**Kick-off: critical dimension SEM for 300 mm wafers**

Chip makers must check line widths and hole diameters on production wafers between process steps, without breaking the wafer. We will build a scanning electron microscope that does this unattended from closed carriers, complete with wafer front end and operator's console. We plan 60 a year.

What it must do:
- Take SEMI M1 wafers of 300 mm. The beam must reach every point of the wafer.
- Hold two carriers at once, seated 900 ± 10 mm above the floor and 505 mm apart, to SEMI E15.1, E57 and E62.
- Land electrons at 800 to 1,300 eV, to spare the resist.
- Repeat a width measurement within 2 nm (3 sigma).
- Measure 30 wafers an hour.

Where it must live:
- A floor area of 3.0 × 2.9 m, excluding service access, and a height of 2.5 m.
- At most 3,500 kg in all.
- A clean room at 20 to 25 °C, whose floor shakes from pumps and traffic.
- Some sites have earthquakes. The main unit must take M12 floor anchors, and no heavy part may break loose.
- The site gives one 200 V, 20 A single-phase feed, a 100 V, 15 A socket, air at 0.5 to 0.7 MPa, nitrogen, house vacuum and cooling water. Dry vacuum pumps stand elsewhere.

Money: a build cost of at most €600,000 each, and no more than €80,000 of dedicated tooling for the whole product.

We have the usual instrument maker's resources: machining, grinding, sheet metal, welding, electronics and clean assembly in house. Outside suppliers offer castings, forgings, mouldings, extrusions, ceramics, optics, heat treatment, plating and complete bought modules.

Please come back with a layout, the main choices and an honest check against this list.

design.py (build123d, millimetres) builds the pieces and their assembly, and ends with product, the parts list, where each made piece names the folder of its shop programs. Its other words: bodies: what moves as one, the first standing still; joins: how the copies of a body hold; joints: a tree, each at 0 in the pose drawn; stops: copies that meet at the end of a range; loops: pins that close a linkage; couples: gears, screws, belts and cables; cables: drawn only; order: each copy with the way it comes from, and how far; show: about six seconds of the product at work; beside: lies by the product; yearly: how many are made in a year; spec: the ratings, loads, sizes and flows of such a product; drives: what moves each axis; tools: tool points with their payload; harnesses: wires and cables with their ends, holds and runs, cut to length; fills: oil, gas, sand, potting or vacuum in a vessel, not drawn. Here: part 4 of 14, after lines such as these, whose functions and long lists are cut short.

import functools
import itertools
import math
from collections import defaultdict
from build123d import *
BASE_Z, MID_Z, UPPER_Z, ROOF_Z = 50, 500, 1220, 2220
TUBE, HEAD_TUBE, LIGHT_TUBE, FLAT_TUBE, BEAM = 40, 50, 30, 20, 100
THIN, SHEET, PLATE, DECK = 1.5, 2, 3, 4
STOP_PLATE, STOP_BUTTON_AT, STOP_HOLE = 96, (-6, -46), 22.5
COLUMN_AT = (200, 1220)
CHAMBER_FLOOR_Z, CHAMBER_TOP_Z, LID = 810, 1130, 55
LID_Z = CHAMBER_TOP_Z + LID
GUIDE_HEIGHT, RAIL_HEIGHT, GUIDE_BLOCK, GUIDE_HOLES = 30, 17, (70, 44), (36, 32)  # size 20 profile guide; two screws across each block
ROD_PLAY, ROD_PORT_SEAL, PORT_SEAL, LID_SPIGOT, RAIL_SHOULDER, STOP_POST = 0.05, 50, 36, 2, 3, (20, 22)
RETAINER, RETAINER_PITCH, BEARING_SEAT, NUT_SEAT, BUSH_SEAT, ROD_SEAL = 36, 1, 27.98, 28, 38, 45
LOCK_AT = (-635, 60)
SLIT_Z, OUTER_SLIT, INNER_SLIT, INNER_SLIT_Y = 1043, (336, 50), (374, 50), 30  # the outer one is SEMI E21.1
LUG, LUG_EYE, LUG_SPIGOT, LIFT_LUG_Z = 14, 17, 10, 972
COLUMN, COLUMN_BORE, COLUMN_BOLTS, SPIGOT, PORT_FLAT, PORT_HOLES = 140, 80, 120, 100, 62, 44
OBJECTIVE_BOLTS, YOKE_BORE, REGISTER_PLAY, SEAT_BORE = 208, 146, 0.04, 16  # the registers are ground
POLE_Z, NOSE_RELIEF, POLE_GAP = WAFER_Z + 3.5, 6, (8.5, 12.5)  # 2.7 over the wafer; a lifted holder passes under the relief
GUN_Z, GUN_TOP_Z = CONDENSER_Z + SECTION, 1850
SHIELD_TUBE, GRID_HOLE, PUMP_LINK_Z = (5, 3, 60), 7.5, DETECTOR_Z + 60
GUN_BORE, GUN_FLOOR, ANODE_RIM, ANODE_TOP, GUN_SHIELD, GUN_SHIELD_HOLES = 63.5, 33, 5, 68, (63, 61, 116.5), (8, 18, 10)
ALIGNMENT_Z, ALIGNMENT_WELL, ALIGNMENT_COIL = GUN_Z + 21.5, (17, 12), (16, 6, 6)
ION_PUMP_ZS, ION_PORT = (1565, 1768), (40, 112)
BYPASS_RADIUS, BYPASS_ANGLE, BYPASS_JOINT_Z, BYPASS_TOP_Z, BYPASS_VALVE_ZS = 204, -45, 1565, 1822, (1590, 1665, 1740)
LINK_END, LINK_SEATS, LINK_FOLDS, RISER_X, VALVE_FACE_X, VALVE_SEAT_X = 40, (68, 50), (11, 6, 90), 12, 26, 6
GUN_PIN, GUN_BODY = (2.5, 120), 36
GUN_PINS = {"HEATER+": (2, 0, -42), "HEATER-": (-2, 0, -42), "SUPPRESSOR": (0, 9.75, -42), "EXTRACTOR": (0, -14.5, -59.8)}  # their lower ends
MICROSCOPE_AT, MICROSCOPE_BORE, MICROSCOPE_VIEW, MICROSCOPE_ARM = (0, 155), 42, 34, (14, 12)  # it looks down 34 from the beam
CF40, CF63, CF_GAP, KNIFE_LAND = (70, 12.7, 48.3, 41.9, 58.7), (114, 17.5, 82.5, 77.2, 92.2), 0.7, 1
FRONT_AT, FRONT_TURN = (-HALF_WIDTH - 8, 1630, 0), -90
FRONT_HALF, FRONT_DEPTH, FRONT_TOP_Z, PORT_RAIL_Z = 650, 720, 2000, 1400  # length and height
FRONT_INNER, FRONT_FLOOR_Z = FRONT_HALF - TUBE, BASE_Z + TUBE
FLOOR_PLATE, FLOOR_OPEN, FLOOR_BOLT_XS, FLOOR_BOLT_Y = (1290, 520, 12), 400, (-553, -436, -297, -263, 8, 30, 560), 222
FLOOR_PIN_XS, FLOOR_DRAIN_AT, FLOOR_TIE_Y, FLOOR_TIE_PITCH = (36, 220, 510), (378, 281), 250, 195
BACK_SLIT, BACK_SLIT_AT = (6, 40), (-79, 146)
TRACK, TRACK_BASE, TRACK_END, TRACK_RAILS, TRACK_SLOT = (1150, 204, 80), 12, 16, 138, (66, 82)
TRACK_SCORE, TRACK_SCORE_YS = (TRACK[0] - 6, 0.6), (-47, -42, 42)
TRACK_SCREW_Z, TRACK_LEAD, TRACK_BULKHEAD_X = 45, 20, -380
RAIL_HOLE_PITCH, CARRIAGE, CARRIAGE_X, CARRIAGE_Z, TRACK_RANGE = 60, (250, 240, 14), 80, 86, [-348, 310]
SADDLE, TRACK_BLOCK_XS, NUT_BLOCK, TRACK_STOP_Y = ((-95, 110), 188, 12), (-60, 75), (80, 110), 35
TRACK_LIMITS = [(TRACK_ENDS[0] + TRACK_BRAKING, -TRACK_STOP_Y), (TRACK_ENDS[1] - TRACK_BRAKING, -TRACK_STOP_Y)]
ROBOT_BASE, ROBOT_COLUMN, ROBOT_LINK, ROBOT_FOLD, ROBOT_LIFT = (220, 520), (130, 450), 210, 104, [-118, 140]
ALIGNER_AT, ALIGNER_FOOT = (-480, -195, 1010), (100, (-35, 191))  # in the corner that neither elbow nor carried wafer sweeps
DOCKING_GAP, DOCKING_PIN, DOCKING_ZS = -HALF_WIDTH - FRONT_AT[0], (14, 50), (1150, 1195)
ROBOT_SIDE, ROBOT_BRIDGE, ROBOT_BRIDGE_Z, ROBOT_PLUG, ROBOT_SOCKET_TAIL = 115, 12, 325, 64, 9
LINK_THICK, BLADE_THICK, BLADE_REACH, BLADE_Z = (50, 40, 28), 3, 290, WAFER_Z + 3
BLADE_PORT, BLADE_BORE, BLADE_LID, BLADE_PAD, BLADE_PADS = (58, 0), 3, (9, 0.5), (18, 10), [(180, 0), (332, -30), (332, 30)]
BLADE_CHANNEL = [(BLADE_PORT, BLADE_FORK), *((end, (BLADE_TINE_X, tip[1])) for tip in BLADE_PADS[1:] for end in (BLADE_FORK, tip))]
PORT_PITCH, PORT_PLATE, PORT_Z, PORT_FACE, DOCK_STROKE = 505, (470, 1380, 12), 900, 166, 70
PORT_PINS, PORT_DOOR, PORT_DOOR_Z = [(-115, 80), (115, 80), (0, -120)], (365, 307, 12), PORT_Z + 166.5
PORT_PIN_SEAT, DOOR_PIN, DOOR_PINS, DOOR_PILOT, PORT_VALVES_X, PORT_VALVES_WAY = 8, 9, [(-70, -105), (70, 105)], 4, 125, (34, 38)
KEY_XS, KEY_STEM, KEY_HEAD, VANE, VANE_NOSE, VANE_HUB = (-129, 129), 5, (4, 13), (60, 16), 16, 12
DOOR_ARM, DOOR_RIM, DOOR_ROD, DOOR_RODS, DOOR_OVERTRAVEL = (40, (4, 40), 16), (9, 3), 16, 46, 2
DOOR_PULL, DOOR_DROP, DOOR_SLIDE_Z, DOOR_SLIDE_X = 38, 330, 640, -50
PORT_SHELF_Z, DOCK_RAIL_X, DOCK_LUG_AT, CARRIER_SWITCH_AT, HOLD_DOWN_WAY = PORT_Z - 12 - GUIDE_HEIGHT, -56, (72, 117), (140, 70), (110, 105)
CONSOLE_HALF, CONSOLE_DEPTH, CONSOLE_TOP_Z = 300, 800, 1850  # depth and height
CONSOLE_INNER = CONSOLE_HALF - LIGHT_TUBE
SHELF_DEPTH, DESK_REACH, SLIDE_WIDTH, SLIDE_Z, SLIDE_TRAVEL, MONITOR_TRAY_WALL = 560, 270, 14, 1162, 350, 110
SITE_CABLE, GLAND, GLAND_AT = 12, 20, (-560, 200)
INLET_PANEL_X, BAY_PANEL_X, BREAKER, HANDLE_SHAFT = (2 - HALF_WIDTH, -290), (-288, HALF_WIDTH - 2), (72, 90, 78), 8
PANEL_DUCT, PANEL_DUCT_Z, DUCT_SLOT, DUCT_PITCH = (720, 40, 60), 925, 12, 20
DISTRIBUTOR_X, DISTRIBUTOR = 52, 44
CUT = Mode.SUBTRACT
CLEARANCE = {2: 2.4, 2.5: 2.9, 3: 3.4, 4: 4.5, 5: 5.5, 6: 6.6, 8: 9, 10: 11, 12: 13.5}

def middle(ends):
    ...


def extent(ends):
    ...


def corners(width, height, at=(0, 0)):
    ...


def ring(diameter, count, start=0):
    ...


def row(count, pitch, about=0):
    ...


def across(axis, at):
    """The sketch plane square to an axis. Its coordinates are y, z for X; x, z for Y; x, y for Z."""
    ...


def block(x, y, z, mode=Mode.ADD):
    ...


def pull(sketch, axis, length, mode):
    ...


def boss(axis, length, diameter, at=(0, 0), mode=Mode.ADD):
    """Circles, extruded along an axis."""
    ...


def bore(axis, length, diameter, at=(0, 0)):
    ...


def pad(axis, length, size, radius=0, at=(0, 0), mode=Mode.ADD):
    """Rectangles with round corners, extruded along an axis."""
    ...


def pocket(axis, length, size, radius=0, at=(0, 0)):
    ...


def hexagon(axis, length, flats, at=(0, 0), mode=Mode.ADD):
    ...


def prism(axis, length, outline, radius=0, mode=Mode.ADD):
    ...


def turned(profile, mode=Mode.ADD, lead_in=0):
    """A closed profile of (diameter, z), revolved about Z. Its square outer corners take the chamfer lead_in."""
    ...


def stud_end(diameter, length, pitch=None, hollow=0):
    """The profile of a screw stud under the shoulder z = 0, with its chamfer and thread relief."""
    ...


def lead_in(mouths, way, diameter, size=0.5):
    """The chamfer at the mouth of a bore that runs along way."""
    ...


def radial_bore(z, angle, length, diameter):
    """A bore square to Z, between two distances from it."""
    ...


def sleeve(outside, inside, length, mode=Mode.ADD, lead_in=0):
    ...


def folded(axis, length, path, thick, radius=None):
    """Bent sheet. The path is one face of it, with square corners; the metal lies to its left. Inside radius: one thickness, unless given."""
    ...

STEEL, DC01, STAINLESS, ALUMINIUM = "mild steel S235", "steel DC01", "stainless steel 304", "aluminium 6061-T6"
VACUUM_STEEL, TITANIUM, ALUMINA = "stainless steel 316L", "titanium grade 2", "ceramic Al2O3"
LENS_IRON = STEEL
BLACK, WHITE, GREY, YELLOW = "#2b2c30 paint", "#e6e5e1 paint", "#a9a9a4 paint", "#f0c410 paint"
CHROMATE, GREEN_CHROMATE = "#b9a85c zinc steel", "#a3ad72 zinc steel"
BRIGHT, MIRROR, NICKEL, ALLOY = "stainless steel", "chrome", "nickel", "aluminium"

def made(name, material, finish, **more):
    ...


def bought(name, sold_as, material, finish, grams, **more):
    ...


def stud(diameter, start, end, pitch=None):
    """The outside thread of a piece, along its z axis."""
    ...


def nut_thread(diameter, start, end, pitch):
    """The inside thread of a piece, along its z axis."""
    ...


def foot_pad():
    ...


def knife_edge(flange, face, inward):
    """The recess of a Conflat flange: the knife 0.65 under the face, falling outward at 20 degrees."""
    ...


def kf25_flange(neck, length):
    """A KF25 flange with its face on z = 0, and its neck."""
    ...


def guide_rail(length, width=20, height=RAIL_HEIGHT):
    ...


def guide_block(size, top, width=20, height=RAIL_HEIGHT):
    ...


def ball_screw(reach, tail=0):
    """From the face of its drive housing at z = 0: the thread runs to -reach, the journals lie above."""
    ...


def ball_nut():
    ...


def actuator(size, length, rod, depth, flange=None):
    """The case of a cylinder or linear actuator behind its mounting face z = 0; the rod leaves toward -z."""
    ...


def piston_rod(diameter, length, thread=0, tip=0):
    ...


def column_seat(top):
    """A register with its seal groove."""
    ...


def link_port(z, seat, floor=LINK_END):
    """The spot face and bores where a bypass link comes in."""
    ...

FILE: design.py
@made("Condenser cap", LENS_IRON, NICKEL)
def make_condenser_cap():
    with BuildPart() as cap:
        turned([(6, -9), (21, -9), (21.98, -7.5), (21.98, 0), (COLUMN, 0), (COLUMN, 19), (COLUMN - 2, 20), (6, 20)], lead_in=0.3)
        column_seat(20)
    return cap.part


@made("Gun chamber", "stainless steel 316LN", MIRROR, threads=nut_thread(16, -3, GUN_FLOOR, 1))
def make_gun_chamber():
    top, pump = GUN_TOP_Z - GUN_Z, ION_PUMP_ZS[1] - GUN_Z
    with BuildPart() as gun:
        turned([(0, -3), (SPIGOT - REGISTER_PLAY, -3), (SPIGOT - REGISTER_PLAY, 0), (COLUMN, 0), (COLUMN, 12), (104, 12), (104, top - CF63[1]), (CF63[0], top - CF63[1]),
                (CF63[0], top), (GUN_BORE, top), (GUN_BORE, GUN_FLOOR), (0, GUN_FLOOR)], lead_in=0.5)
        bore("Z", (-3, GUN_FLOOR), 16)
        for angle in range(0, 360, 90):  # blind wells bring the alignment coils close to the beam, in air
            radial_bore(ALIGNMENT_Z - GUN_Z, angle, (ALIGNMENT_WELL[1], COLUMN), ALIGNMENT_WELL[0])
        lead_in((0, 0, -3), "+Z", 16)
        knife_edge(CF63, top, -1)
        bore("Y", (-COLUMN, 0), 34, (0, pump))
        bore("Y", (-COLUMN, -ION_PORT[0]), 38.1, (0, pump))
        link_port(BYPASS_VALVE_ZS[2] - GUN_Z, LINK_SEATS[1])
    return gun.part


GUN_SHIELD_Z = GUN_Z + GUN_FLOOR + ANODE_RIM
GUN_SHIELD_ROWS = [6, *row(3, GUN_SHIELD_HOLES[2], ION_PUMP_ZS[1] - GUN_SHIELD_Z)]


@made("Gun shield", "nickel alloy mu-metal", BRIGHT)
def make_gun_shield():
    (outside, inside, length), (hole, count, _) = GUN_SHIELD, GUN_SHIELD_HOLES
    with BuildPart() as shield:  # magnetic shield between anode and flange; bypass and ion pump draw through its holes however it is turned
        sleeve(outside, inside, (0, length))
        with Locations(*[(0, 0, z) for z in GUN_SHIELD_ROWS]), PolarLocations(inside / 2, count):
            Cylinder(hole / 2, hole, rotation=(0, 90, 0), mode=CUT)
    return shield.part


@made("Alignment coil", "copper winding", "copper")
def make_alignment_coil():
    outside, inside, length = ALIGNMENT_COIL
    with BuildPart() as coil:  # at 5 mA a pair tilts the beam by 9 mrad, 1.3 at the aperture; its wire bears the gun's bake
        sleeve(outside, inside, (0, length))
    return coil.part


@made("Anode", TITANIUM, MIRROR, threads=stud(16, 0, -10, 1))
def make_anode():
    rim, top = GUN_BORE - 0.05, ANODE_TOP - GUN_FLOOR
    with BuildPart() as anode:  # its rim centres it in the gun, and its small hole keeps the gun's vacuum apart
        turned([*stud_end(16, 10, 1, 10), (rim, 0), (rim, ANODE_RIM), (24, ANODE_RIM), (24, top - 4), (18, top), (2, top), (2, top - 4), (10, top - 4)], lead_in=0.5)
        bore("Z", (0, ANODE_RIM), 5, ring(46, 2))  # for a pin spanner
    return anode.part


@made("Gun flange", "stainless steel 316LN", MIRROR)
def make_gun_flange():
    top, guide = CF63[1] + 20, GUN_BODY + 0.02
    with BuildPart() as flange:  # its bore centres the insulator, and with it the tip
        turned([(guide, 0), (CF63[0], 0), (CF63[0], CF63[1]), (59.9, CF63[1]), (59.9, top), (GUN_BODY + 2, top), (GUN_BODY + 2, top - 4), (guide, top - 4)],
               lead_in=0.5)
        knife_edge(CF63, 0, 1)
    return flange.part


@made("Gun collar", "nickel alloy Kovar", BRIGHT)
def make_gun_collar():
    with BuildPart() as collar:  # gives between flange and ceramic when the gun is baked
        sleeve(GUN_BODY + 1.94, GUN_BODY, (0, 14))
    return collar.part


@made("Gun pin", "nickel alloy Kovar", BRIGHT)
def make_gun_pin():
    diameter, length = GUN_PIN
    with BuildPart() as pin:
        boss("Z", (0, length), diameter)
        bore("Z", (0, 5), 1.2)  # socket for a pin of the emitter
    return pin.part


@bought("Gun contact", "bakeable spring contact pin 1.2 mm, Inconel spring, 2 N at half of its 1 mm stroke", "nickel alloy 625", BRIGHT, 0.07)
def make_gun_contact():
    with BuildPart() as contact:  # from a pin to suppressor or extractor
        turned([(0, -2), (1, -2), (1, -0.8), (2, -0.8), (2, 0), (1.2, 0), (1.2, 4.5), (0, 4.5)])
    return contact.part


@made("Gun insulator", ALUMINA, "white ceramic")
def make_gun_insulator():
    body, shed, top = GUN_BODY - 0.06, GUN_BODY + 8, 52
    with BuildPart() as insulator:
        turned([(0, top), (body, top), (body, -8), (shed, -11), (shed, -13), (body, -16), (body, -18), (shed, -21), (shed, -23), (body, -26), (body, -42),
                (15.94, -42), (15.94, -50), (8, -50), (8, -46), (0, -46)])
        bore("Z", (-46, top), GUN_PIN[0] + 0.1, [end[:2] for end in GUN_PINS.values()])
    return insulator.part


@bought("Emitter", "ZrO/W Schottky emitter on a two-pin ceramic base, 1800 K at 2.4 A", ALUMINA, "white ceramic", 3)
def make_emitter():
    with BuildPart() as emitter:
        turned([(0, 4), (7.9, 4), (7.9, 0), (13, 0), (13, -3), (0, -3)])
        boss("Z", (-6, 12), 1.2, [(-2, 0), (2, 0)])
        prism("Y", 0.4, [(-2.2, -5.5), (-0.2, -9), (-0.1, -11.3), (0.1, -11.3), (0.2, -9), (2.2, -5.5), (1.7, -5.5), (0, -8.5), (-1.7, -5.5)])
    return emitter.part


@made("Suppressor", "molybdenum", "polished molybdenum")
def make_suppressor():
    with BuildPart() as cap:
        turned([(1, -11), (16, -11), (19, -9), (19, 4), (22, 4), (22, 6), (16, 6), (16, -8), (12, -10.2), (1, -10.2)], lead_in=0.3)
    return cap.part


@made("Extractor", TITANIUM, MIRROR)
def make_extractor():
    with BuildPart() as cup:
        turned([(0.6, -21), (34, -21), (41, -17.5), (41, 8), (GUN_BODY, 8), (GUN_BODY, -17.8), (32, -19.8), (0.6, -19.8)], lead_in=0.5)
        bore("X", 42, 8, (0, -8))  # pumping holes
    return cup.part


@made("Cable head", ALUMINIUM, "#b39f86 nickel")
def make_cable_head():
    with BuildPart() as head:
        turned([(60, 0), (70, 0), (70, 112), (56, 124), (15, 124), (15, 116), (40, 116), (60, 108)], lead_in=0.5)
        bore("Z", (116, 124), 5, ring(33, 2))  # filler and vent for the silicone gel in which pins and leads are potted
    return head.part


@bought("Gun plug", "high-voltage plug M16x1, moulded on its cable, 10 kV", STAINLESS, BRIGHT, 60, threads=stud(16, 0, -8, 1))
def make_gun_plug():
    with BuildPart() as plug:
        turned([(0, -16), (14, -16), (14, -8), (16, -8), (16, 0), (24, 0), (20, 12), (0, 12)])
    return plug.part


def copper_gasket(flange, inside):
    with BuildPart() as gasket:
        sleeve(flange[2] - 0.15, inside, (-0.65, 1.35))
    return gasket.part


@bought("Gun gasket", "CF63 copper gasket", "copper OFHC", "copper", 38)
def make_gun_gasket():
    return copper_gasket(CF63, 63.7)


@bought("Pump gasket", "CF40 copper gasket", "copper OFHC", "copper", 13)
def make_pump_gasket():
    return copper_gasket(CF40, 37)


@made("Ion pump port", "stainless steel 316LN", MIRROR)
def make_ion_pump_port():
    length = extent(ION_PORT)
    with BuildPart() as port:
        turned([(35, -length), (38, -length), (38, -CF40[1]), (CF40[0], -CF40[1]), (CF40[0], 0), (35, 0)], lead_in=0.3)
        knife_edge(CF40, 0, -1)
    return port.part

@bought("Ion pump", "shielded ion pump 20 l/s, CF40, 5 kV", STAINLESS, "#3d3f46 paint", 7500)
def make_ion_pump():
    with BuildPart() as pump:
        block(90, 155, (28, 118))
        fillet(pump.edges(), 14)
        turned([(0, 0), (CF40[0], 0), (CF40[0], CF40[1]), (38, CF40[1]), (38, 28), (0, 28)])
        bore("Z", (0, 40), 35)
        knife_edge(CF40, 0, 1)
    return pump.part


@made("Ion pump stay", STAINLESS, BLACK)
def make_ion_pump_stay():
    with BuildPart() as stay:
        folded("X", 60, [(-50, 0), (0, 0), (0, ION_PUMP_ZS[1] + 50 - LID_Z)], 5)
    return stay.part


@made("Bypass pipe", VACUUM_STEEL, "#d5d6d8 stainless steel")
def make_bypass_pipe():
    top = BYPASS_JOINT_Z - LID_Z
    with BuildPart() as pipe:
        turned([(30, 0), (84, 0), (84, 8), (50, 8), (50, 36), (55, 40), (55, 158), (61, 158), (61, 166), (55, 166), (55, 316), (50, 320), (28, 320),
                (28, top - 6), (40, top - 6), (40, top), (35, top), (35, top - 3), (22, top - 3), (22, 310), (30, 310)])
        radial_bore(PUMP_LINK_Z - LID_Z, BYPASS_ANGLE + 180, (0, 30), 10.1)  # pumps the detectors' room past the wafer
    return pipe.part


@made("Bypass manifold", VACUUM_STEEL, MIRROR)
def make_bypass_manifold():
    valves, top = [z - BYPASS_JOINT_Z for z in BYPASS_VALVE_ZS], BYPASS_TOP_Z - BYPASS_JOINT_Z
    with BuildPart() as manifold:
        boss("Z", (0, top), 40)
        boss("Z", (top - 54, top), 74)
        for z in valves:
            boss("Z", (z - 22, z + 22), 60)
            pocket("X", (VALVE_FACE_X, 30), (60, 44), 0, (0, z))
            bore("X", (VALVE_SEAT_X, VALVE_FACE_X), 14.5, (0, z))
            bore("X", (-4, VALVE_SEAT_X), 8, (0, z))
        # A riser joins the three valves' rooms and the gauge; behind the seats lie column, service port and gun
        bore("Z", (0, top - 14), 10, (RISER_X, 0))
        bore("Z", (top - 22, top), 11)
        bore("Z", (top - 20, top - 14), 18)
        for z in valves[::2]:
            radial_bore(z, BYPASS_ANGLE + 180, (0, 30), 8)
            radial_bore(z, BYPASS_ANGLE + 180, (16, 30), 10.1)
        bore("X", (-30, 0), 8, (0, valves[1]))
        pocket("X", (-30, -VALVE_FACE_X), (60, 44), 0, (0, valves[1]))
    return manifold.part


@bought("Link fitting", "bored-through double-ferrule fitting for 10 mm tube, M16x1 with copper seal", "stainless steel 316", BRIGHT, 50, threads=stud(16, 0, -6, 1))
def make_link_fitting():
    with BuildPart() as fitting:
        boss("Z", (-6, 10), 16)
        hexagon("Z", (0, 6), 19)
        hexagon("Z", (10, 22), 19)
        bore("Z", (-6, 22), 10)
    return fitting.part


@bought("Bypass link", "formed stainless bellows tube 15 x 0.15, 66 long between 10 mm tube ends", VACUUM_STEEL, MIRROR, 28, flexible=True)
def make_bypass_link():
    length = BYPASS_RADIUS - LINK_END - 16
    folds = [(diameter, z + rise) for z in row(*LINK_FOLDS) for diameter, rise in ((10, -2), (15, -1), (15, 1), (10, 2))]
    with BuildPart() as link:  # takes up the height and turn of the column's stack
        turned([(8, 0), (10, 0), *folds, (10, length), (8, length)])
    return link.part


@bought("Service plug", "screw plug M12x1 with FKM seal, stainless, for vacuum", STAINLESS, BRIGHT, 20, threads=stud(12, 0, -8, 1))
def make_service_plug():
    with BuildPart() as plug:  # a pump cart is connected in its place to bake the gun
        boss("Z", (-8, 0), 12)
        hexagon("Z", (0, 6), 17)
    return plug.part


HAND_VALVE = "bellows valve insert with hand wheel and PCTFE tip, M16x1.5 with copper seal"


@bought("Valve insert", HAND_VALVE, STAINLESS, MIRROR, 130, threads=[*stud(16, 0, -8, 1.5), {"male": False, "d": 8, "pitch": 1.25, "from": [0, 0, 0], "to": [0, 0, 27]}])
def make_valve_insert():
    with BuildPart() as insert:
        turned([(8, -8), (16, -8), (16, 0), (22, 0), (22, 27), (8, 27)])
        hexagon("Z", (0, 8), 26)
        bore("Z", (0, 8), 8)
    return insert.part


@bought("Hand wheel", HAND_VALVE, "bakelite", "black plastic", 70, threads=stud(8, 28, -12))
def make_hand_wheel():
    seat = VALVE_SEAT_X - VALVE_FACE_X
    with BuildPart() as wheel:
        turned([(0, seat), (11, seat), (11, seat + 3), (6, seat + 3), (6, -12), (8, -12), (8, 28), (26, 28), (50, 40), (54, 44), (54, 64), (48, 68), (0, 68)])
        bore("Z", (38, 68), 10, ring(60, 10))
    return wheel.part


@bought("Pirani gauge", "Pirani gauge head M12x1 with FKM seal, 24 V 1 W", STAINLESS, "#1c1c1e paint", 150, threads=stud(12, 0, -8, 1))
def make_pirani_gauge():
    with BuildPart() as gauge:
        turned([(0, -8), (12, -8), (12, 0), (24, 0), (24, 44), (32, 44), (32, 82), (0, 82)])
    return gauge.part


@bought("Optical microscope", "alignment microscope 110x with camera, vacuum window and non-magnetic periscope objective, 12 V 3 W", ALUMINIUM, ALLOY, 1400)
def make_optical_microscope():
    seat, sole = -LID - LID_SPIGOT, POLE_Z + NOSE_RELIEF + 1 - LID_Z
    tip, (width, height) = MICROSCOPE_VIEW - 5 - MICROSCOPE_AT[1], MICROSCOPE_ARM
    with BuildPart() as microscope:  # its arm ends in a prism under the objective's cone, 2 over a lifted holder
        turned([(0, sole), (30, sole), (30, seat - 8), (78, seat - 8), (78, seat), (MICROSCOPE_BORE - 0.2, seat), (MICROSCOPE_BORE - 0.2, 0), (40, 0), (40, 60), (0, 60)])
        pad("Z", (60, 100), (36, 36), 12)
        prism("X", width, [(0, sole), (0, sole + height), (tip + height - 1, sole + height), (tip, sole + 1), (tip, sole)])
    return microscope.part


# ---------------------------------------------------------------- forelines, air and power
@made("Damper base", STEEL, BLACK)
def make_damper_base():
    with BuildPart() as weight:  # its mass keeps the dry pumps' shaking out of the forelines
        pad("Z", (0, 45), (250, 170), 6)
    return weight.part


@made("Foreline block", STAINLESS, BRIGHT)
def make_foreline_block():
    with BuildPart() as manifold:
        pad("Z", (0, 80), (220, 130), 4)
        bore("Y", (-65, 0), 22, [(x, 40) for x in row(2, 110)])
        bore("Y", (-65, -60), 25.1, [(x, 40) for x in row(2, 110)])
        bore("Z", (24, 80), 25, [(x, 0) for x in row(2, 110)])
        bore("X", (-110, -55), 22, (0, 40))  # the lock's roughing line comes in behind its foreline valve
        bore("X", (-110, -105), 25.1, (0, 40))
    return manifold.part


@made("Foreline stub", STAINLESS, BRIGHT)
def make_foreline_stub():
    with BuildPart() as stub:
        kf25_flange(25, 35)
    return stub.part


@bought("Foreline valve", "pneumatic block valve DN25 with base seal and KF25 inlet, normally shut", ALUMINIUM, ALLOY, 600)
def make_foreline_valve():
    with BuildPart() as valve:
        pad("Z", (0, 3), (72, 72), 5)
        pad("Z", (3, 60), (48, 48), 4)
        boss("Z", (60, 110), 46)
        boss("Y", (-50, 0), 25, (0, 32))
        boss("Y", (-50, -47), 40, (0, 32))
    return valve.part


@bought("Air regulator", "filter regulator with gauge, pressure switch and distributor block, 0.7 MPa", ALUMINIUM, ALLOY, 750)
def make_air_regulator():
    with BuildPart() as regulator:
        pad("Z", (0, 3), (70, 80), 4)
        block(48, 48, (3, 52))
        boss("X", (-110, 76), 36, (0, 28))
        pad("Z", (6, 50), (DISTRIBUTOR - 4, DISTRIBUTOR), 3, (DISTRIBUTOR_X, 0))
        boss("Z", (52, 68), 42)
    return regulator.part


@made("Power plate", "galvanised steel DX51D", "zinc steel")
def make_power_plate():
    with BuildPart() as plate:
        pad("Z", (0, PLATE), (900, UPPER_Z - MID_Z - 10), 4)
        pocket("Z", (0, PLATE), (160, 50), 20, [(x, 270) for x in row(2, 500)])
    return plate.part


@bought("Mounting rail", "top-hat rail 35x7.5, EN 60715, 800 long", STEEL, "zinc steel", 260)
def make_mounting_rail():
    with BuildPart() as rail:
        half = [(13.5, 0), (13.5, 6.5), (17.5, 6.5), (17.5, 7.5), (12.5, 7.5), (12.5, 1)]
        prism("X", 800, half + [(-y, z) for y, z in reversed(half)])
    return rail.part


def rail_device(width, height, depth):
    """A case that hooks behind both lips of a top-hat rail, with a stepped front for its terminals"""
    with BuildPart() as device:
        block(width, height, (3, 0.7 * depth))
        block(width, 0.6 * height, (0.7 * depth, depth))
        block(width, 35.1, (6.45, 7.5), CUT)
        block(width, 33.6, (3, 6.45), CUT)
    return device.part


@bought("Main breaker", "lockable two-pole breaker 250 V 20 A with earth leakage trip and rotary operator", "PA6", "#d8d8d4 plastic", 420)
def make_main_breaker():
    with BuildPart() as breaker:
        add(rail_device(*BREAKER))
        bore("Z", (BREAKER[2] - 15, BREAKER[2]), HANDLE_SHAFT + 0.1)  # the square socket of its operator
    return breaker.part


@bought("Contactor", "contactor 25 A, coil 24 V 3 W", "PA6", "#55585c plastic", 480)
def make_contactor():
    return rail_device(45, 85, 98)


@bought("Safety relay", "two-channel emergency stop relay 24 V 2 W", "PA6", "#e8c417 plastic", 190)
def make_safety_relay():
    return rail_device(22.5, 100, 118)


@bought("Control supply", "power supply 200 V to 24 V 20 A, 480 W", ALUMINIUM, ALLOY, 1500)
def make_control_supply():
    return rail_device(86, 125, 132)


@bought("Terminal strip", "terminal strip, 24 ways of 4 mm2 with four earth terminals and six fuses", "PA6", "#9a9c9e plastic", 330)
def make_terminal_strip():
    return rail_device(200, 58, 52)


@bought("Servo drive", "servo drive 200 V 200 W with safe torque off", "PC", "#303236 plastic", 900)
def make_servo_drive():
    return rail_device(50, 160, 140)


@bought("Motion controller", "motion controller with three stepper drivers and two interferometer inputs, 24 V 60 W", ALUMINIUM, ALLOY, 1200)
def make_motion_controller():
    return rail_device(200, 130, 90)


@bought("Panel duct", "slotted wiring duct 40x60, 720 long", "PVC", "#8e9194 plastic", 330)
def make_panel_duct():
    length, width, height = PANEL_DUCT
    with BuildPart() as duct:
        block(length, width, (0, height))
        block(length, width - 4, (2, height), CUT)
        pocket("Y", width, (DUCT_SLOT, 2 * (height - 12)), 0, [(x, height) for x in row(length // DUCT_PITCH - 1, DUCT_PITCH)])
    return duct.part


@bought("Cable gland", "cable gland M20x1.5 with strain relief, for 12 mm cable", "PA6", "#8e9194 plastic", 12, threads=stud(GLAND, 0, -9, 1.5))
def make_cable_gland():
    with BuildPart() as gland:
        turned([(0, -9), (GLAND, -9), (GLAND, 10), (23, 10), (23, 22), (17, 26), (0, 26)])
        hexagon("Z", (0, 5), 24)
        hexagon("Z", (10, 19), 24)
        bore("Z", (-9, 26), SITE_CABLE)
    return gland.part


@bought("Gland nut", "lock nut M20x1.5", "PA6", "#8e9194 plastic", 3, threads=nut_thread(GLAND, 0, 6, 1.5))
def make_gland_nut():
    with BuildPart() as nut:
        hexagon("Z", (0, 6), 26)
        bore("Z", (0, 6), GLAND)
    return nut.part


# ---------------------------------------------------------------- wafer front end
TRACK_GUIDE, TRACK_BALL_SCREW = "linear guide size 20, black chrome, clean-room grease", "ball screw 16x20 C7"
ROBOT = "clean-room wafer robot with lift and three arm servos, 200 V 400 W, lift brake, switched vacuum line to its wrist"
DOCK_CYLINDER = "flat air cylinder 16 x 70 with two reed switches"
DOOR_CYLINDER = "guided air cylinder 25 x 40 with two yoked guide rods in preloaded ball bushings, two reed switches"
DOOR_CYLINDER_SPAN, DOOR_CYLINDER_SCREWS = (-35, 47), ((39, 31), (-8, 10))
RODLESS = "rodless air cylinder 25 x 330 with guide, end lock and two reed switches"


@made("Floor plate", "aluminium tooling plate", ALLOY)
def make_floor_plate():
    with BuildPart() as plate:
        pad("Z", (0, FLOOR_PLATE[2]), FLOOR_PLATE[:2], 5)
        bore("Z", (0, FLOOR_PLATE[2]), 16, corners(70, 66, (-531, -158)) + [(-441, -188), (-411, -188)])
        bore("Z", (0, FLOOR_PLATE[2]), 24, TRACK_LIMITS)
    return plate.part


@made("Floor angle", STEEL, BLACK)
def make_floor_angle():
    with BuildPart() as angle:
        folded("X", 2 * FRONT_INNER - 10, [(FLOOR_OPEN / 2, 0), (FLOOR_OPEN / 2 + 112, 0), (FLOOR_OPEN / 2 + 112, 24)], 4)
        bore("Z", (0, 4), 5, [*((x, FLOOR_BOLT_Y) for x in FLOOR_PIN_XS), FLOOR_DRAIN_AT])
        pocket("Z", (0, 4), (12, 6), 2, [(x, FLOOR_TIE_Y) for x in row(7, FLOOR_TIE_PITCH)])  # for cable tie mounts
    return angle.part


@made("Track base", ALUMINIUM, "black anodised aluminium")
def make_track_base():
    with BuildPart() as base_plate:
        block(TRACK[0], TRACK[1] - 2 * THIN, (0, TRACK_BASE))
        block(TRACK[0] - 100, (TRACK_RAILS / 2 - 18, TRACK_RAILS / 2 - 10), (TRACK_BASE, TRACK_BASE + RAIL_SHOULDER))  # the master rail's reference edge
    return base_plate.part


@made("Track end", ALUMINIUM, ALLOY)
def make_track_end():
    side, top = TRACK[1] / 2 - THIN, TRACK[2] - THIN
    with BuildPart() as end:
        prism("X", (0, TRACK_END), [(-side, TRACK_BASE), (side, TRACK_BASE), (side, top - 2), (side - 2, top), (2 - side, top), (-side, top - 2)])
        bore("X", (0, 8), BEARING_SEAT, (0, TRACK_SCREW_Z))
        lead_in((0, 0, TRACK_SCREW_Z), "+X", BEARING_SEAT)
        bore("X", (0, 13), 23, (0, TRACK_SCREW_Z))
        bore("X", (0, TRACK_END), 16, (52, 50))  # motor cable
    return end.part


@made("Track bulkhead", ALUMINIUM, ALLOY)
def make_track_bulkhead():
    with BuildPart() as bulkhead:
        block((0, 12), 100, (TRACK_BASE, TRACK[2] - 8))
        bore("X", (0, 12), 20, (0, TRACK_SCREW_Z))
    return bulkhead.part


@bought("Track rail", TRACK_GUIDE, "bearing steel 100Cr6", "#46463f steel", 2400)
def make_track_rail():
    with BuildPart() as rail:
        add(guide_rail(TRACK[0] - 2 * TRACK_END - 8))
        bore("Z", (RAIL_HEIGHT - 7, RAIL_HEIGHT), 9.5, [(x, 0) for x in row(18, RAIL_HOLE_PITCH, -19)])
    return rail.part


@bought("Track block", TRACK_GUIDE, "bearing steel 100Cr6", BRIGHT, 300)
def make_track_block():
    return guide_block(GUIDE_BLOCK, GUIDE_HEIGHT)


@bought("Track screw", TRACK_BALL_SCREW, "bearing steel 100Cr6", BRIGHT, 1480, threads=stud(12, 26, 36, 1))
def make_track_screw():
    return ball_screw(TRACK[0] / 2 - TRACK_END - TRACK_BULKHEAD_X, 12)


@bought("Track nut", TRACK_BALL_SCREW, "bearing steel 100Cr6", BRIGHT, 200)
def make_track_nut():
    return ball_nut()


@made("Track saddle", ALUMINIUM, "black anodised aluminium")
def make_track_saddle():
    ends, width, thick = SADDLE
    length, seat = extent(ends), TRACK_BASE + GUIDE_HEIGHT
    with BuildPart() as saddle:
        pad("Z", (seat, seat + thick), (length, width), 3, (middle(ends), 0))
        pocket("Z", (seat, seat + thick), (length, 80), 12, (NUT_BLOCK[0] - length / 2, 0))
        for side in (-1, 1):
            block(80, (side * (TRACK_SLOT[0] + 2), side * (TRACK_SLOT[1] - 2)), (seat, CARRIAGE_Z))
        block(NUT_BLOCK, 84, (TRACK_SCREW_Z - 19, TRACK_SCREW_Z + 21))
        bore("X", NUT_BLOCK, NUT_SEAT, (0, TRACK_SCREW_Z))
        lead_in((NUT_BLOCK[1], 0, TRACK_SCREW_Z), "-X", NUT_SEAT)
    return saddle.part


@made("Track cover", STAINLESS, "#c9c0ae stainless steel")
def make_track_cover():
    with BuildPart() as cover:
        folded("X", TRACK[0] - 2 * TRACK_END - 8, [(TRACK_SLOT[0], -10), (TRACK_SLOT[0], 0), (-TRACK_SLOT[0], 0), (-TRACK_SLOT[0], -10)], THIN)
        block(TRACK[0], 2 * TRACK_SLOT[0] - 8, (-THIN, 0))
        pocket("Z", (-0.3, 0), TRACK_SCORE, 0, [(0, y) for y in TRACK_SCORE_YS])
    return cover.part


@made("Track side cover", STAINLESS, "#c9c0ae stainless steel")
def make_track_side_cover():
    with BuildPart() as cover:
        folded("X", TRACK[0], [(TRACK[1] / 2, 1), (TRACK[1] / 2, TRACK[2]), (TRACK_SLOT[1], TRACK[2])], THIN)
    return cover.part


@made("Carriage", ALUMINIUM, ALLOY)
def make_carriage():
    with BuildPart() as carriage:
        pad("Z", (0, CARRIAGE[2]), CARRIAGE[:2], 3)
    return carriage.part


@made("Cable trough", "PC", "#b4b9c4 plastic")
def make_cable_trough():
    with BuildPart() as trough:
        folded("X", 360, [(-36, 44), (-36, 0), (36, 0), (36, 44)], SHEET)
    return trough.part


@bought("Teach pendant", "robot teach pendant with keypad and display, 24 V", "ABS", "#a8a294 plastic", 420)
def make_teach_pendant():
    with BuildPart() as pendant:
        pad("Z", (0, 34), (172, 84), 6)
        pocket("Z", (33, 34), (40, 62), 2, (52, 0))
        pocket("Z", (33.2, 34), (3, 84), 0, (20, 0))
        boss("X", (-94, -86), 13, (0, 17))  # cable gland
        pad("Z", (34, 36), (9, 9), 0, [(x, y) for x in row(6, 14, -32) for y in row(5, 14)])
    return pendant.part


@bought("Robot base", ROBOT, ALUMINIUM, "#b9bab6 paint", 19000)
def make_robot_base():
    diameter, height = ROBOT_BASE
    with BuildPart() as robot:
        pad("Z", (0, 12), (diameter + 14, diameter + 14), 4)
        pad("Z", (12, height), (diameter - 30, 2 * ROBOT_SIDE), 14)
        pad("Y", (ROBOT_SIDE, ROBOT_SIDE + ROBOT_BRIDGE), (12, 30), 0, (0, ROBOT_BRIDGE_Z))  # bridge for the cable's tie
        pocket("Y", (ROBOT_SIDE, ROBOT_SIDE + ROBOT_BRIDGE - 3), (12, 22), 0, (0, ROBOT_BRIDGE_Z))
        bore("Z", (120, height), ROBOT_COLUMN[0] + 0.2)
        bore("Z", (0, 12), 6, [(-107, y) for y in (6, -23)])  # for its jacking screws
    return robot.part


@bought("Robot column", ROBOT, ALUMINIUM, ALLOY, 6500)
def make_robot_column():
    with BuildPart() as column:
        boss("Z", (-ROBOT_COLUMN[1], 0), ROBOT_COLUMN[0])
        robot_pivot(0, 0, 0.1, CUT)
    return column.part


def robot_pivot(x, z, play=0.0, mode=Mode.ADD):
    """The collared journal of an arm joint under the face z, or its seat."""
    boss("Z", (z - 16, z + 0.2), 30 + play, (x, 0), mode)
    boss("Z", (z - 24 - play, z - 16 + play), 40 + play, (x, 0), mode)


def robot_link(thick, width):
    with BuildPart() as link:
        with BuildSketch(Plane.XY.offset(0.2)):
            SlotCenterPoint((ROBOT_LINK / 2, 0), (ROBOT_LINK, 0), width)
        extrude(amount=thick - 0.2)
        robot_pivot(0, 0)
        robot_pivot(ROBOT_LINK, thick, 0.1, CUT)
    return link.part


@bought("Robot upper arm", ROBOT, ALUMINIUM, WHITE, 2100)
def make_robot_upper_arm():
    return robot_link(LINK_THICK[0], 100)


@bought("Robot forearm", ROBOT, ALUMINIUM, WHITE, 1200)
def make_robot_forearm():
    return robot_link(LINK_THICK[1], 76)


@bought("Robot wrist", ROBOT, ALUMINIUM, WHITE, 350)
def make_robot_wrist():
    with BuildPart() as wrist:
        pad("Z", (0.2, LINK_THICK[2]), (100, 64), 20, (18, 0))
        robot_pivot(0, 0)
        bore("Z", (LINK_THICK[2] / 2, LINK_THICK[2]), BLADE_BORE, BLADE_PORT)
    return wrist.part


def blade_channel(length, width, mode=Mode.ADD):
    """The forked way from the wrist's vacuum port to the three suction pads."""
    with BuildSketch(across("Z", length[0])) as sketch:
        for start, end in BLADE_CHANNEL:
            SlotCenterPoint((Vector(start) + end) / 2, end, width)
    pull(sketch, "Z", length, mode)


@made("Blade lid", TITANIUM, BRIGHT)
def make_blade_lid():
    with BuildPart() as foil:  # closes the channel from below, and grows with heat as the alumina does
        blade_channel((0, BLADE_LID[1]), BLADE_LID[0])
        bore("Z", (0, BLADE_LID[1]), BLADE_BORE, BLADE_PORT)
    return foil.part


@made("Robot blade", ALUMINA, "white ceramic")
def make_robot_blade():
    with BuildPart() as blade:  # at 60 kPa its pads hold the wafer down with 28 N
        pad("Z", (-BLADE_THICK, 0), (BLADE_REACH + 40, 80), 10, (BLADE_REACH / 2 + 40, 0))
        pocket("Z", (-BLADE_THICK, 0), (170, 40), 15, (BLADE_REACH + 60, 0))
        blade_channel((-BLADE_THICK, BLADE_LID[1] - BLADE_THICK), BLADE_LID[0] + 1, CUT)
        blade_channel((-BLADE_THICK, -BLADE_THICK / 2), BLADE_BORE, CUT)
        pocket("Z", (-0.3, 0), BLADE_PAD, 4.5, BLADE_PADS)
        bore("Z", (-BLADE_THICK, 0), BLADE_BORE / 2, BLADE_PADS)
    return blade.part


PREALIGNER = "wafer prealigner: servo motor with vacuum spindle and line sensor, 24 V 30 W"


@bought("Prealigner", PREALIGNER, ALUMINIUM, WHITE, 3200)
def make_prealigner():
    width, length = ALIGNER_FOOT
    with BuildPart() as aligner:
        pad("Z", (0, 3), (width, extent(length)), 4, (0, middle(length)))
        block(width - 20, (length[0], 190), (3, 90))
        prism("X", 50, [(160, 90), (190, 90), (190, 170), (130, 170), (130, 145), (160, 145)])
        robot_pivot(0, 90, 0.1, CUT)
    return aligner.part


@bought("Prealigner spindle", PREALIGNER, "PEEK", "black plastic", 110)
def make_prealigner_spindle():
    with BuildPart() as spindle:
        turned([(0, 90.2), (32, 90.2), (32, 94), (24, 94), (24, 108), (32, 108), (32, 114), (0, 114)])  # the chuck passes between the blade's tines
        robot_pivot(0, 90)
    return spindle.part


@made("Prealigner shelf", STAINLESS, BRIGHT)
def make_prealigner_shelf():
    with BuildPart() as shelf:
        folded("X", extent(ALIGNER_FOOT[1]), [(0, -50), (0, 0), (-FRONT_INNER - ALIGNER_AT[0] - ALIGNER_FOOT[0] / 2, 0)], DECK)
    return shelf.part


@made("Front end back", DC01, BLACK)
def make_front_end_back():
    with BuildPart() as panel:
        pad("Y", (0, SHEET), (2 * FRONT_HALF, FRONT_TOP_Z - BASE_Z), 3, (0, (FRONT_TOP_Z - BASE_Z) / 2))
        pocket("Y", (0, SHEET), (1000, 56), 12, (0, 92))
        pocket("Y", (0, SHEET), BACK_SLIT, 2, BACK_SLIT_AT)
        pocket("Y", (0, SHEET), (460, 200), 20, (FRONT_AT[1] - COLUMN_AT[1] - LOCK_AT[1], SLIT_Z - 40 - BASE_Z))  # to the lock
    return panel.part


@made("Docking pin", STEEL, BLACK, threads=stud(DOCKING_PIN[0], 5 - TUBE, -DOCKING_PIN[1], 1))
def make_docking_pin():
    diameter, length = DOCKING_PIN
    with BuildPart() as pin:  # its head spaces the front end from the main frame, and its shank locates it
        turned([(0, -length), (diameter - 3, -length), (diameter, 1.5 - length), (diameter, 0), (28, 0), (28, DOCKING_GAP), (0, DOCKING_GAP)], lead_in=0.5)
    return pin.part


@made("Front end side", DC01, WHITE)
def make_front_end_side():
    with BuildPart() as panel:
        folded("Y", FRONT_TOP_Z - BASE_Z, [(-FRONT_DEPTH / 2 - THIN, 24), (-FRONT_DEPTH / 2 - THIN, 0), (FRONT_DEPTH / 2, 0)], THIN)
    return panel.part


@bought("Long foot", "levelling foot M16x200, pad 80, hexagon top, 15 kN", STAINLESS, BRIGHT, 760, threads=stud(16, 22, 210))
def make_long_foot():
    with BuildPart() as foot:
        foot_pad()
        boss("Z", (22, 210), 16)
        hexagon("Z", (210, 222), 10)
    return foot.part


@made("Panel stop", STAINLESS, BRIGHT)
def make_panel_stop():
    with BuildPart() as stop:
        folded("Y", 250, [(0, 38), (0, 0), (34, 0)], SHEET)
    return stop.part


@bought("Panel latch", "flush pull 140 mm", "PA6", "black plastic", 60)
def make_panel_latch():
    with BuildPart() as latch:
        pad("Z", (0, 14), (140, 30), 3)
        pad("Z", (0, 14), (20, 20), 3, [(x, 20) for x in row(2, 64)])
    return latch.part


@made("Front end fascia", DC01, WHITE)
def make_front_end_fascia():
    width, height = 2 * FRONT_HALF - 48, FRONT_TOP_Z - BASE_Z
    with BuildPart() as panel:
        pad("Y", (-THIN, 0), (width, height), 3, (0, height / 2))
        pocket("Y", (-THIN, 0), (PORT_PLATE[0] + 2, 2 * PORT_PLATE[1] + 12), 3, [(x, 0) for x in row(2, PORT_PITCH)])
    return panel.part


@bought("Fan filter unit", "fan filter unit 1175x575, ULPA, 0.4 m/s, 200 V 150 W", "aluminium 5052-H32", ALLOY, 26000)
def make_fan_filter_unit():
    with BuildPart() as fan:
        block(1175, 575, (0, 200))
        block(1135, 535, (70, 190), CUT)
        bore("Z", (190, 200), 300)
        block(1215, 575, (0, 3))
    return fan.part


@made("Front end roof", DC01, WHITE)
def make_front_end_roof():
    with BuildPart() as roof:
        pad("Z", (0, PLATE), (2 * FRONT_HALF, FRONT_DEPTH), 4)
        pocket("Z", (0, PLATE), (1135, 535), 10)
    return roof.part


# ---------------------------------------------------------------- load ports
@made("Port plate", ALUMINIUM, ALLOY)
def make_port_plate():
    width, height, thick = PORT_PLATE
    foot = BASE_Z + 5
    with BuildPart() as plate:
        block(width, (0, thick), (0, height))
        pocket("Y", (0, thick), (PORT_DOOR[0] + 6, PORT_DOOR[1] + 6), 12, (0, PORT_DOOR_Z - foot))
        pocket("Y", (0, thick), (26, DOOR_DROP + DOOR_RODS + 30), 12, (0, DOOR_SLIDE_Z - DOOR_DROP / 2 - foot))
        pocket("Y", (0, thick), PORT_VALVES_WAY, 6, (PORT_VALVES_X, DOOR_SLIDE_Z - DOOR_DROP / 2 - foot))  # air and bus to the valve block
    return plate.part


@made("Port shelf", ALUMINIUM, WHITE)
def make_port_shelf():
    with BuildPart() as shelf:
        block(430, (-260, PORT_FACE), (-30, 0))
        fillet(shelf.edges().filter_by(Axis.Z).group_by(Axis.Y)[0], 40)
        pocket("Z", (-30, -14), (380, 360), 20, (0, -50))
        bore("Z", (-30, 0), 14, [(68, 10), (78, -68)])  # air to the dock cylinder
        bore("Z", (-30, 0), 20, (68, -25))  # and the cable of its switches
        pocket("Z", (-30, 0), (16, 40), 7, HOLD_DOWN_WAY)  # air to the hold-down
    return shelf.part


@made("Port cover", DC01, WHITE)
def make_port_cover():
    with BuildPart() as cover:
        folded("Z", (0, 640), [(-180, -THIN), (-160, -THIN), (-160, -110), (160, -110), (160, -THIN), (180, -THIN)], THIN)
    return cover.part


@bought("Dock rail", TRACK_GUIDE, "bearing steel 100Cr6", "#46463f steel", 520)
def make_dock_rail():
    return guide_rail(240)


@made("Dock plate", ALUMINIUM, ALLOY)
def make_dock_plate():
    with BuildPart() as plate:
        pad("Z", (-12, 0), (300, 290), 24, (0, -5))
        bore("Z", (-12, 0), PORT_PIN_SEAT, PORT_PINS)
        bore("Z", (-12, 0), LUG_SPIGOT, DOCK_LUG_AT)
        pocket("Z", (-12, 0), (40, 100), 8, Vector(CARRIER_SWITCH_AT) + (11, 40))  # the switch sees the carrier at both ends of the stroke
    return plate.part


@made("Kinematic pin", STAINLESS, MIRROR)
def make_kinematic_pin():
    spigot = PORT_PIN_SEAT + 0.03
    with BuildPart() as pin:  # SEMI E57
        boss("Z", (0, 13), 12)
        fillet(pin.edges().sort_by(Axis.Z)[-1], 5.5)
        turned([(0, -10), (spigot - 0.6, -10), (spigot, -9), (spigot, 0), (0, 0)])
    return pin.part


@bought("Dock cylinder", DOCK_CYLINDER, ALUMINIUM, ALLOY, 240)
def make_dock_cylinder():
    return actuator((40, 26), 110, 8, 25 + DOCK_STROKE)


@bought("Dock piston", DOCK_CYLINDER, STAINLESS, MIRROR, 42, threads=stud(6, -80, -88))
def make_dock_piston():
    return piston_rod(8, (-80, 25), 6, 8)


@bought("Door lift cylinder", RODLESS, ALUMINIUM, ALLOY, 1300)
def make_door_lift_cylinder():
    return guide_rail(DOOR_DROP + 130, 36, 36)


@bought("Door lift slide", RODLESS, ALUMINIUM, ALLOY, 350)
def make_door_lift_slide():
    return guide_block((90, 60), 52, 36, 36)


@bought("Door cylinder", DOOR_CYLINDER, ALUMINIUM, ALLOY, 380)
def make_door_cylinder():
    depth = 30 + DOOR_PULL + DOOR_OVERTRAVEL
    with BuildPart() as case:  # its stroke runs on past the shut door, so that the door's rim bears on the port plate
        pad("Z", (0, 80), (40, extent(DOOR_CYLINDER_SPAN)), 5, (0, middle(DOOR_CYLINDER_SPAN)))
        bore("Z", (0, depth), DOOR_ROD + 0.04, [(0, y) for y in row(2, DOOR_RODS)])
        block(10.1, DOOR_RODS, (20, depth), CUT)
    return case.part


@bought("Door piston", DOOR_CYLINDER, STAINLESS, MIRROR, 320)
def make_door_piston():
    with BuildPart() as rods:
        boss("Z", (-26 - DOOR_ARM[1][0], 30 + DOOR_PULL), DOOR_ROD, [(0, y) for y in row(2, DOOR_RODS)])
        block(10, DOOR_RODS, (20 + DOOR_PULL, 30 + DOOR_PULL))
    return rods.part


@bought("Port valves", "solenoid valve block with bus node, 5 x 5/2, 24 V 1 W each", ALUMINIUM, ALLOY, 320)
def make_port_valves():
    with BuildPart() as valves:
        pad("Z", (0, 36), (40, 80), 3)
    return valves.part


@made("Door arm", ALUMINIUM, ALLOY)
def make_door_arm():
    rise, (width, (front, back), head) = PORT_DOOR_Z - DOOR_SLIDE_Z, DOOR_ARM
    with BuildPart() as arm:  # gives 0.35 under 100 N; it is shallow only at the door, where wafers swing past
        prism("X", width, [(front, -40), (back, -40), (back, rise - 150), (head, rise - 150), (head, rise - 35), (0, rise - 35), (0, rise - 135), (front, rise - 135)])
    return arm.part


@made("Port door", ALUMINIUM, ALLOY)
def make_port_door():
    (width, height, thick), (lap, high) = PORT_DOOR, DOOR_RIM
    with BuildPart() as door:
        pad("Y", (0, thick), (width, height), 10)
        pad("Y", (thick, thick + high), (width + 2 * lap, height + 2 * lap), 10 + lap)  # the rim that seats it flush with the port plate
        pocket("Y", (thick, thick + high), (width - 2 * lap, height - 2 * lap), 12)
        bore("Y", (0, DOOR_PILOT), DOOR_PIN, DOOR_PINS)
    return door.part


@bought("Door pin", "ground locating pin 9 x 15 with tapered nose and M6 shank", STAINLESS, MIRROR, 9, threads=stud(6, 0, -8))
def make_door_pin():
    with BuildPart() as pin:
        turned([(0, -8), (6, -8), (6, 0), (DOOR_PIN, 0), (DOOR_PIN, DOOR_PILOT + 8), (5, DOOR_PILOT + 11), (0, DOOR_PILOT + 11)])
    return pin.part


KEY_ACTUATOR = "flat quarter-turn air vane actuator, spring return, 1.8 N m at 0.5 MPa, M16x1 nose, T key shaft"


@bought("Latch vane", KEY_ACTUATOR, ALUMINIUM, ALLOY, 150, threads=stud(VANE_NOSE, 0, 1 - PORT_DOOR[2], 1))
def make_latch_vane():
    diameter, height = VANE
    with BuildPart() as case:
        turned([(0, 1 - PORT_DOOR[2]), (VANE_NOSE, 1 - PORT_DOOR[2]), (VANE_NOSE, 0), (diameter, 0), (diameter, height), (0, height)], lead_in=0.8)
        bore("Z", (-PORT_DOOR[2], 3), KEY_STEM + 0.05)
        bore("Z", (2.95, height - 2.95), VANE_HUB + 0.05)
    return case.part


@bought("Latch key", KEY_ACTUATOR, STAINLESS, MIRROR, 15)
def make_latch_key():
    neck, top = -PORT_DOOR[2] - 8, VANE[1] - 3
    with BuildPart() as key:  # SEMI E62: a quarter turn unlatches the carrier's door and holds it to the port's
        turned([(0, neck), (KEY_STEM, neck), (KEY_STEM, 3), (VANE_HUB, 3), (VANE_HUB, top), (0, top)])
        pad("Z", (neck - 4, neck), KEY_HEAD, 1)
    return key.part


# ---------------------------------------------------------------- console
DRAWER_SLIDE = "ball bearing drawer slide 500 mm, 45 kg, locks shut against 500 N, with release lever"
BEIGE = "#d8d2c4 plastic"


@made("Console side", STAINLESS, MIRROR)
def make_console_side():
    with BuildPart() as panel:
        folded("Y", CONSOLE_TOP_Z - BASE_Z, [(-CONSOLE_DEPTH / 2 - THIN, 14), (-CONSOLE_DEPTH / 2 - THIN, 0), (CONSOLE_DEPTH / 2, 0)], THIN)
    return panel.part


@made("Console back", STAINLESS, BRIGHT)
def make_console_back():
    height = CONSOLE_TOP_Z - BASE_Z
    with BuildPart() as panel:
        pad("Y", (0, THIN), (2 * CONSOLE_HALF - 28, height), 3, (0, height / 2))
        pocket("Y", (0, THIN), (8, 100), 3.5, [(x, height - 150) for x in row(16, 24)])
        pocket("Y", (0, THIN), (200, 70), 20, (0, 110))
    return panel.part


@made("Console roof", STAINLESS, MIRROR)
def make_console_roof():
    with BuildPart() as roof:
        folded("X", 2 * CONSOLE_HALF, [(CONSOLE_DEPTH, THIN), (-THIN - 1, THIN), (-THIN - 1, -230)], THIN)
    return roof.part


def console_shelf(front, back, flange=22):
    """A shelf with its top on z = 0 and side flanges turned down."""
    with BuildPart() as shelf:
        folded("Y", (front, back), [(CONSOLE_INNER, -flange), (CONSOLE_INNER, 0), (-CONSOLE_INNER, 0), (-CONSOLE_INNER, -flange)], SHEET)
        folded("X", 2 * CONSOLE_INNER - 10, [(back, 0), (front - 5, 0), (front - 5, -14)], SHEET)
    return shelf.part


@made("Console desk", STAINLESS, BRIGHT)
def make_console_desk():
    return console_shelf(-DESK_REACH, 300, 29)  # carries 300 N at its edge


@made("Computer shelf", STAINLESS, BRIGHT)
def make_computer_shelf():
    return console_shelf(5, SHELF_DEPTH)


@made("Console floor", DC01, CHROMATE)
def make_console_floor():
    with BuildPart() as floor:
        pad("Z", (0, PLATE), (2 * CONSOLE_HALF - 6, CONSOLE_DEPTH - 2 * LIGHT_TUBE - 10), 3)
    return floor.part

@made("Monitor tray", DC01, CHROMATE)
def make_monitor_tray():
    side = CONSOLE_INNER - SLIDE_WIDTH
    with BuildPart() as tray:
        folded("Y", (2, SHELF_DEPTH), [(-side, MONITOR_TRAY_WALL), (-side, 0), (side, 0), (side, MONITOR_TRAY_WALL)], SHEET)
        ears = (MONITOR_TRAY_WALL - 44, MONITOR_TRAY_WALL)
        folded("Z", ears, [(-side - 22, -SHEET - 1), (SHEET - side, -SHEET - 1), (SHEET - side, 10)], SHEET)
        folded("Z", ears, [(side - SHEET, 10), (side - SHEET, -SHEET - 1), (side + 22, -SHEET - 1)], SHEET)
        pocket("Z", (0, SHEET), (52, 12), 5, (40, 45))
        bore("Y", (-SHEET - 1, -1), 5.5, [(x, middle(ears)) for x in row(2, 2 * side + 26)])  # for the shipping locks
    return tray.part


@bought("Slide channel", DRAWER_SLIDE, STEEL, "zinc steel", 420)
def make_slide_channel():
    with BuildPart() as channel:
        block(500, 46, (0, 11))
        block(500, 43, (1.5, 9.5), CUT)
        block(500, 30, (9.5, 11), CUT)
        block(500, 12, (0, 6.2))
    return channel.part


@bought("Slide runner", DRAWER_SLIDE, STEEL, "zinc steel", 480)
def make_slide_runner():
    with BuildPart() as runner:
        block(500, 42.8, (1.6, 9.4))
        block(500, 28, (9.4, SLIDE_WIDTH))
        block(500, 14, (0, 6.5), CUT)
    return runner.part


@made("Console stop bracket", DC01, "#c6adb4 zinc steel")
def make_console_stop_bracket():
    with BuildPart() as bracket:
        folded("X", 60, [(0, 128), (0, 0), (60, 0)], THIN)
        bore("Y", (0, THIN), STOP_HOLE, (0, 68))
        bore("Y", (0, THIN), CLEARANCE[3], [(0, z) for z in row(2, 110, 65)])  # for a guard
    return bracket.part


@made("Console stop plate", "aluminium 5052-H32", YELLOW)
def make_console_stop_plate():
    with BuildPart() as plate:
        pad("Z", (0, 1), (58, 72), 1)
        bore("Z", (0, 1), STOP_HOLE)
    return plate.part


@bought("Monitor", "19 inch colour CRT monitor 100 V 130 W", "ABS", BEIGE, 23000)
def make_monitor():
    width, height, lift = 470, 420, 20
    centre = lift + height / 2
    with BuildPart() as monitor:
        pad("Y", (0, 110), (width, height), 10, (0, centre))
        for depth, size, drop in ((110, (width - 20, height - 20), 0), (440, (280, 260), 30)):
            with BuildSketch(across("Y", depth)):
                with Locations((0, centre - drop)):
                    RectangleRounded(*size, 24)
        loft()
        fillet(monitor.faces().sort_by(Axis.Y)[0].edges(), 4)
        pocket("Y", (0, 8), (376, 286), 3, (0, lift + 221))
        pocket("Y", (0, 1), (1, 80), 0, [(x, lift + 40) for x in row(2, 368)])  # seams of the chin
        bore("Y", (0, 1), 4, (92, lift + 18))  # pilot lamp
        boss("Z", (0, 70), 290, (0, 190))
        boss("Y", (-2, 0), 11, [(-38, lift + 17), (37, lift + 17)])
        boss("Y", (-2, 0), 8, [(x, lift + 17 + 0.6 * z) for x, z in ring(30, 4)])
        boss("Y", (-2, 0), 21, (113, lift + 18))
    return monitor.part


@bought("Monitor screen", "anti-glare face glass of the monitor", "glass", "#23242b plastic", 1000)
def make_monitor_screen():
    with BuildPart() as screen:
        pad("Y", (4, 8), (375, 285), 3)
    return screen.part
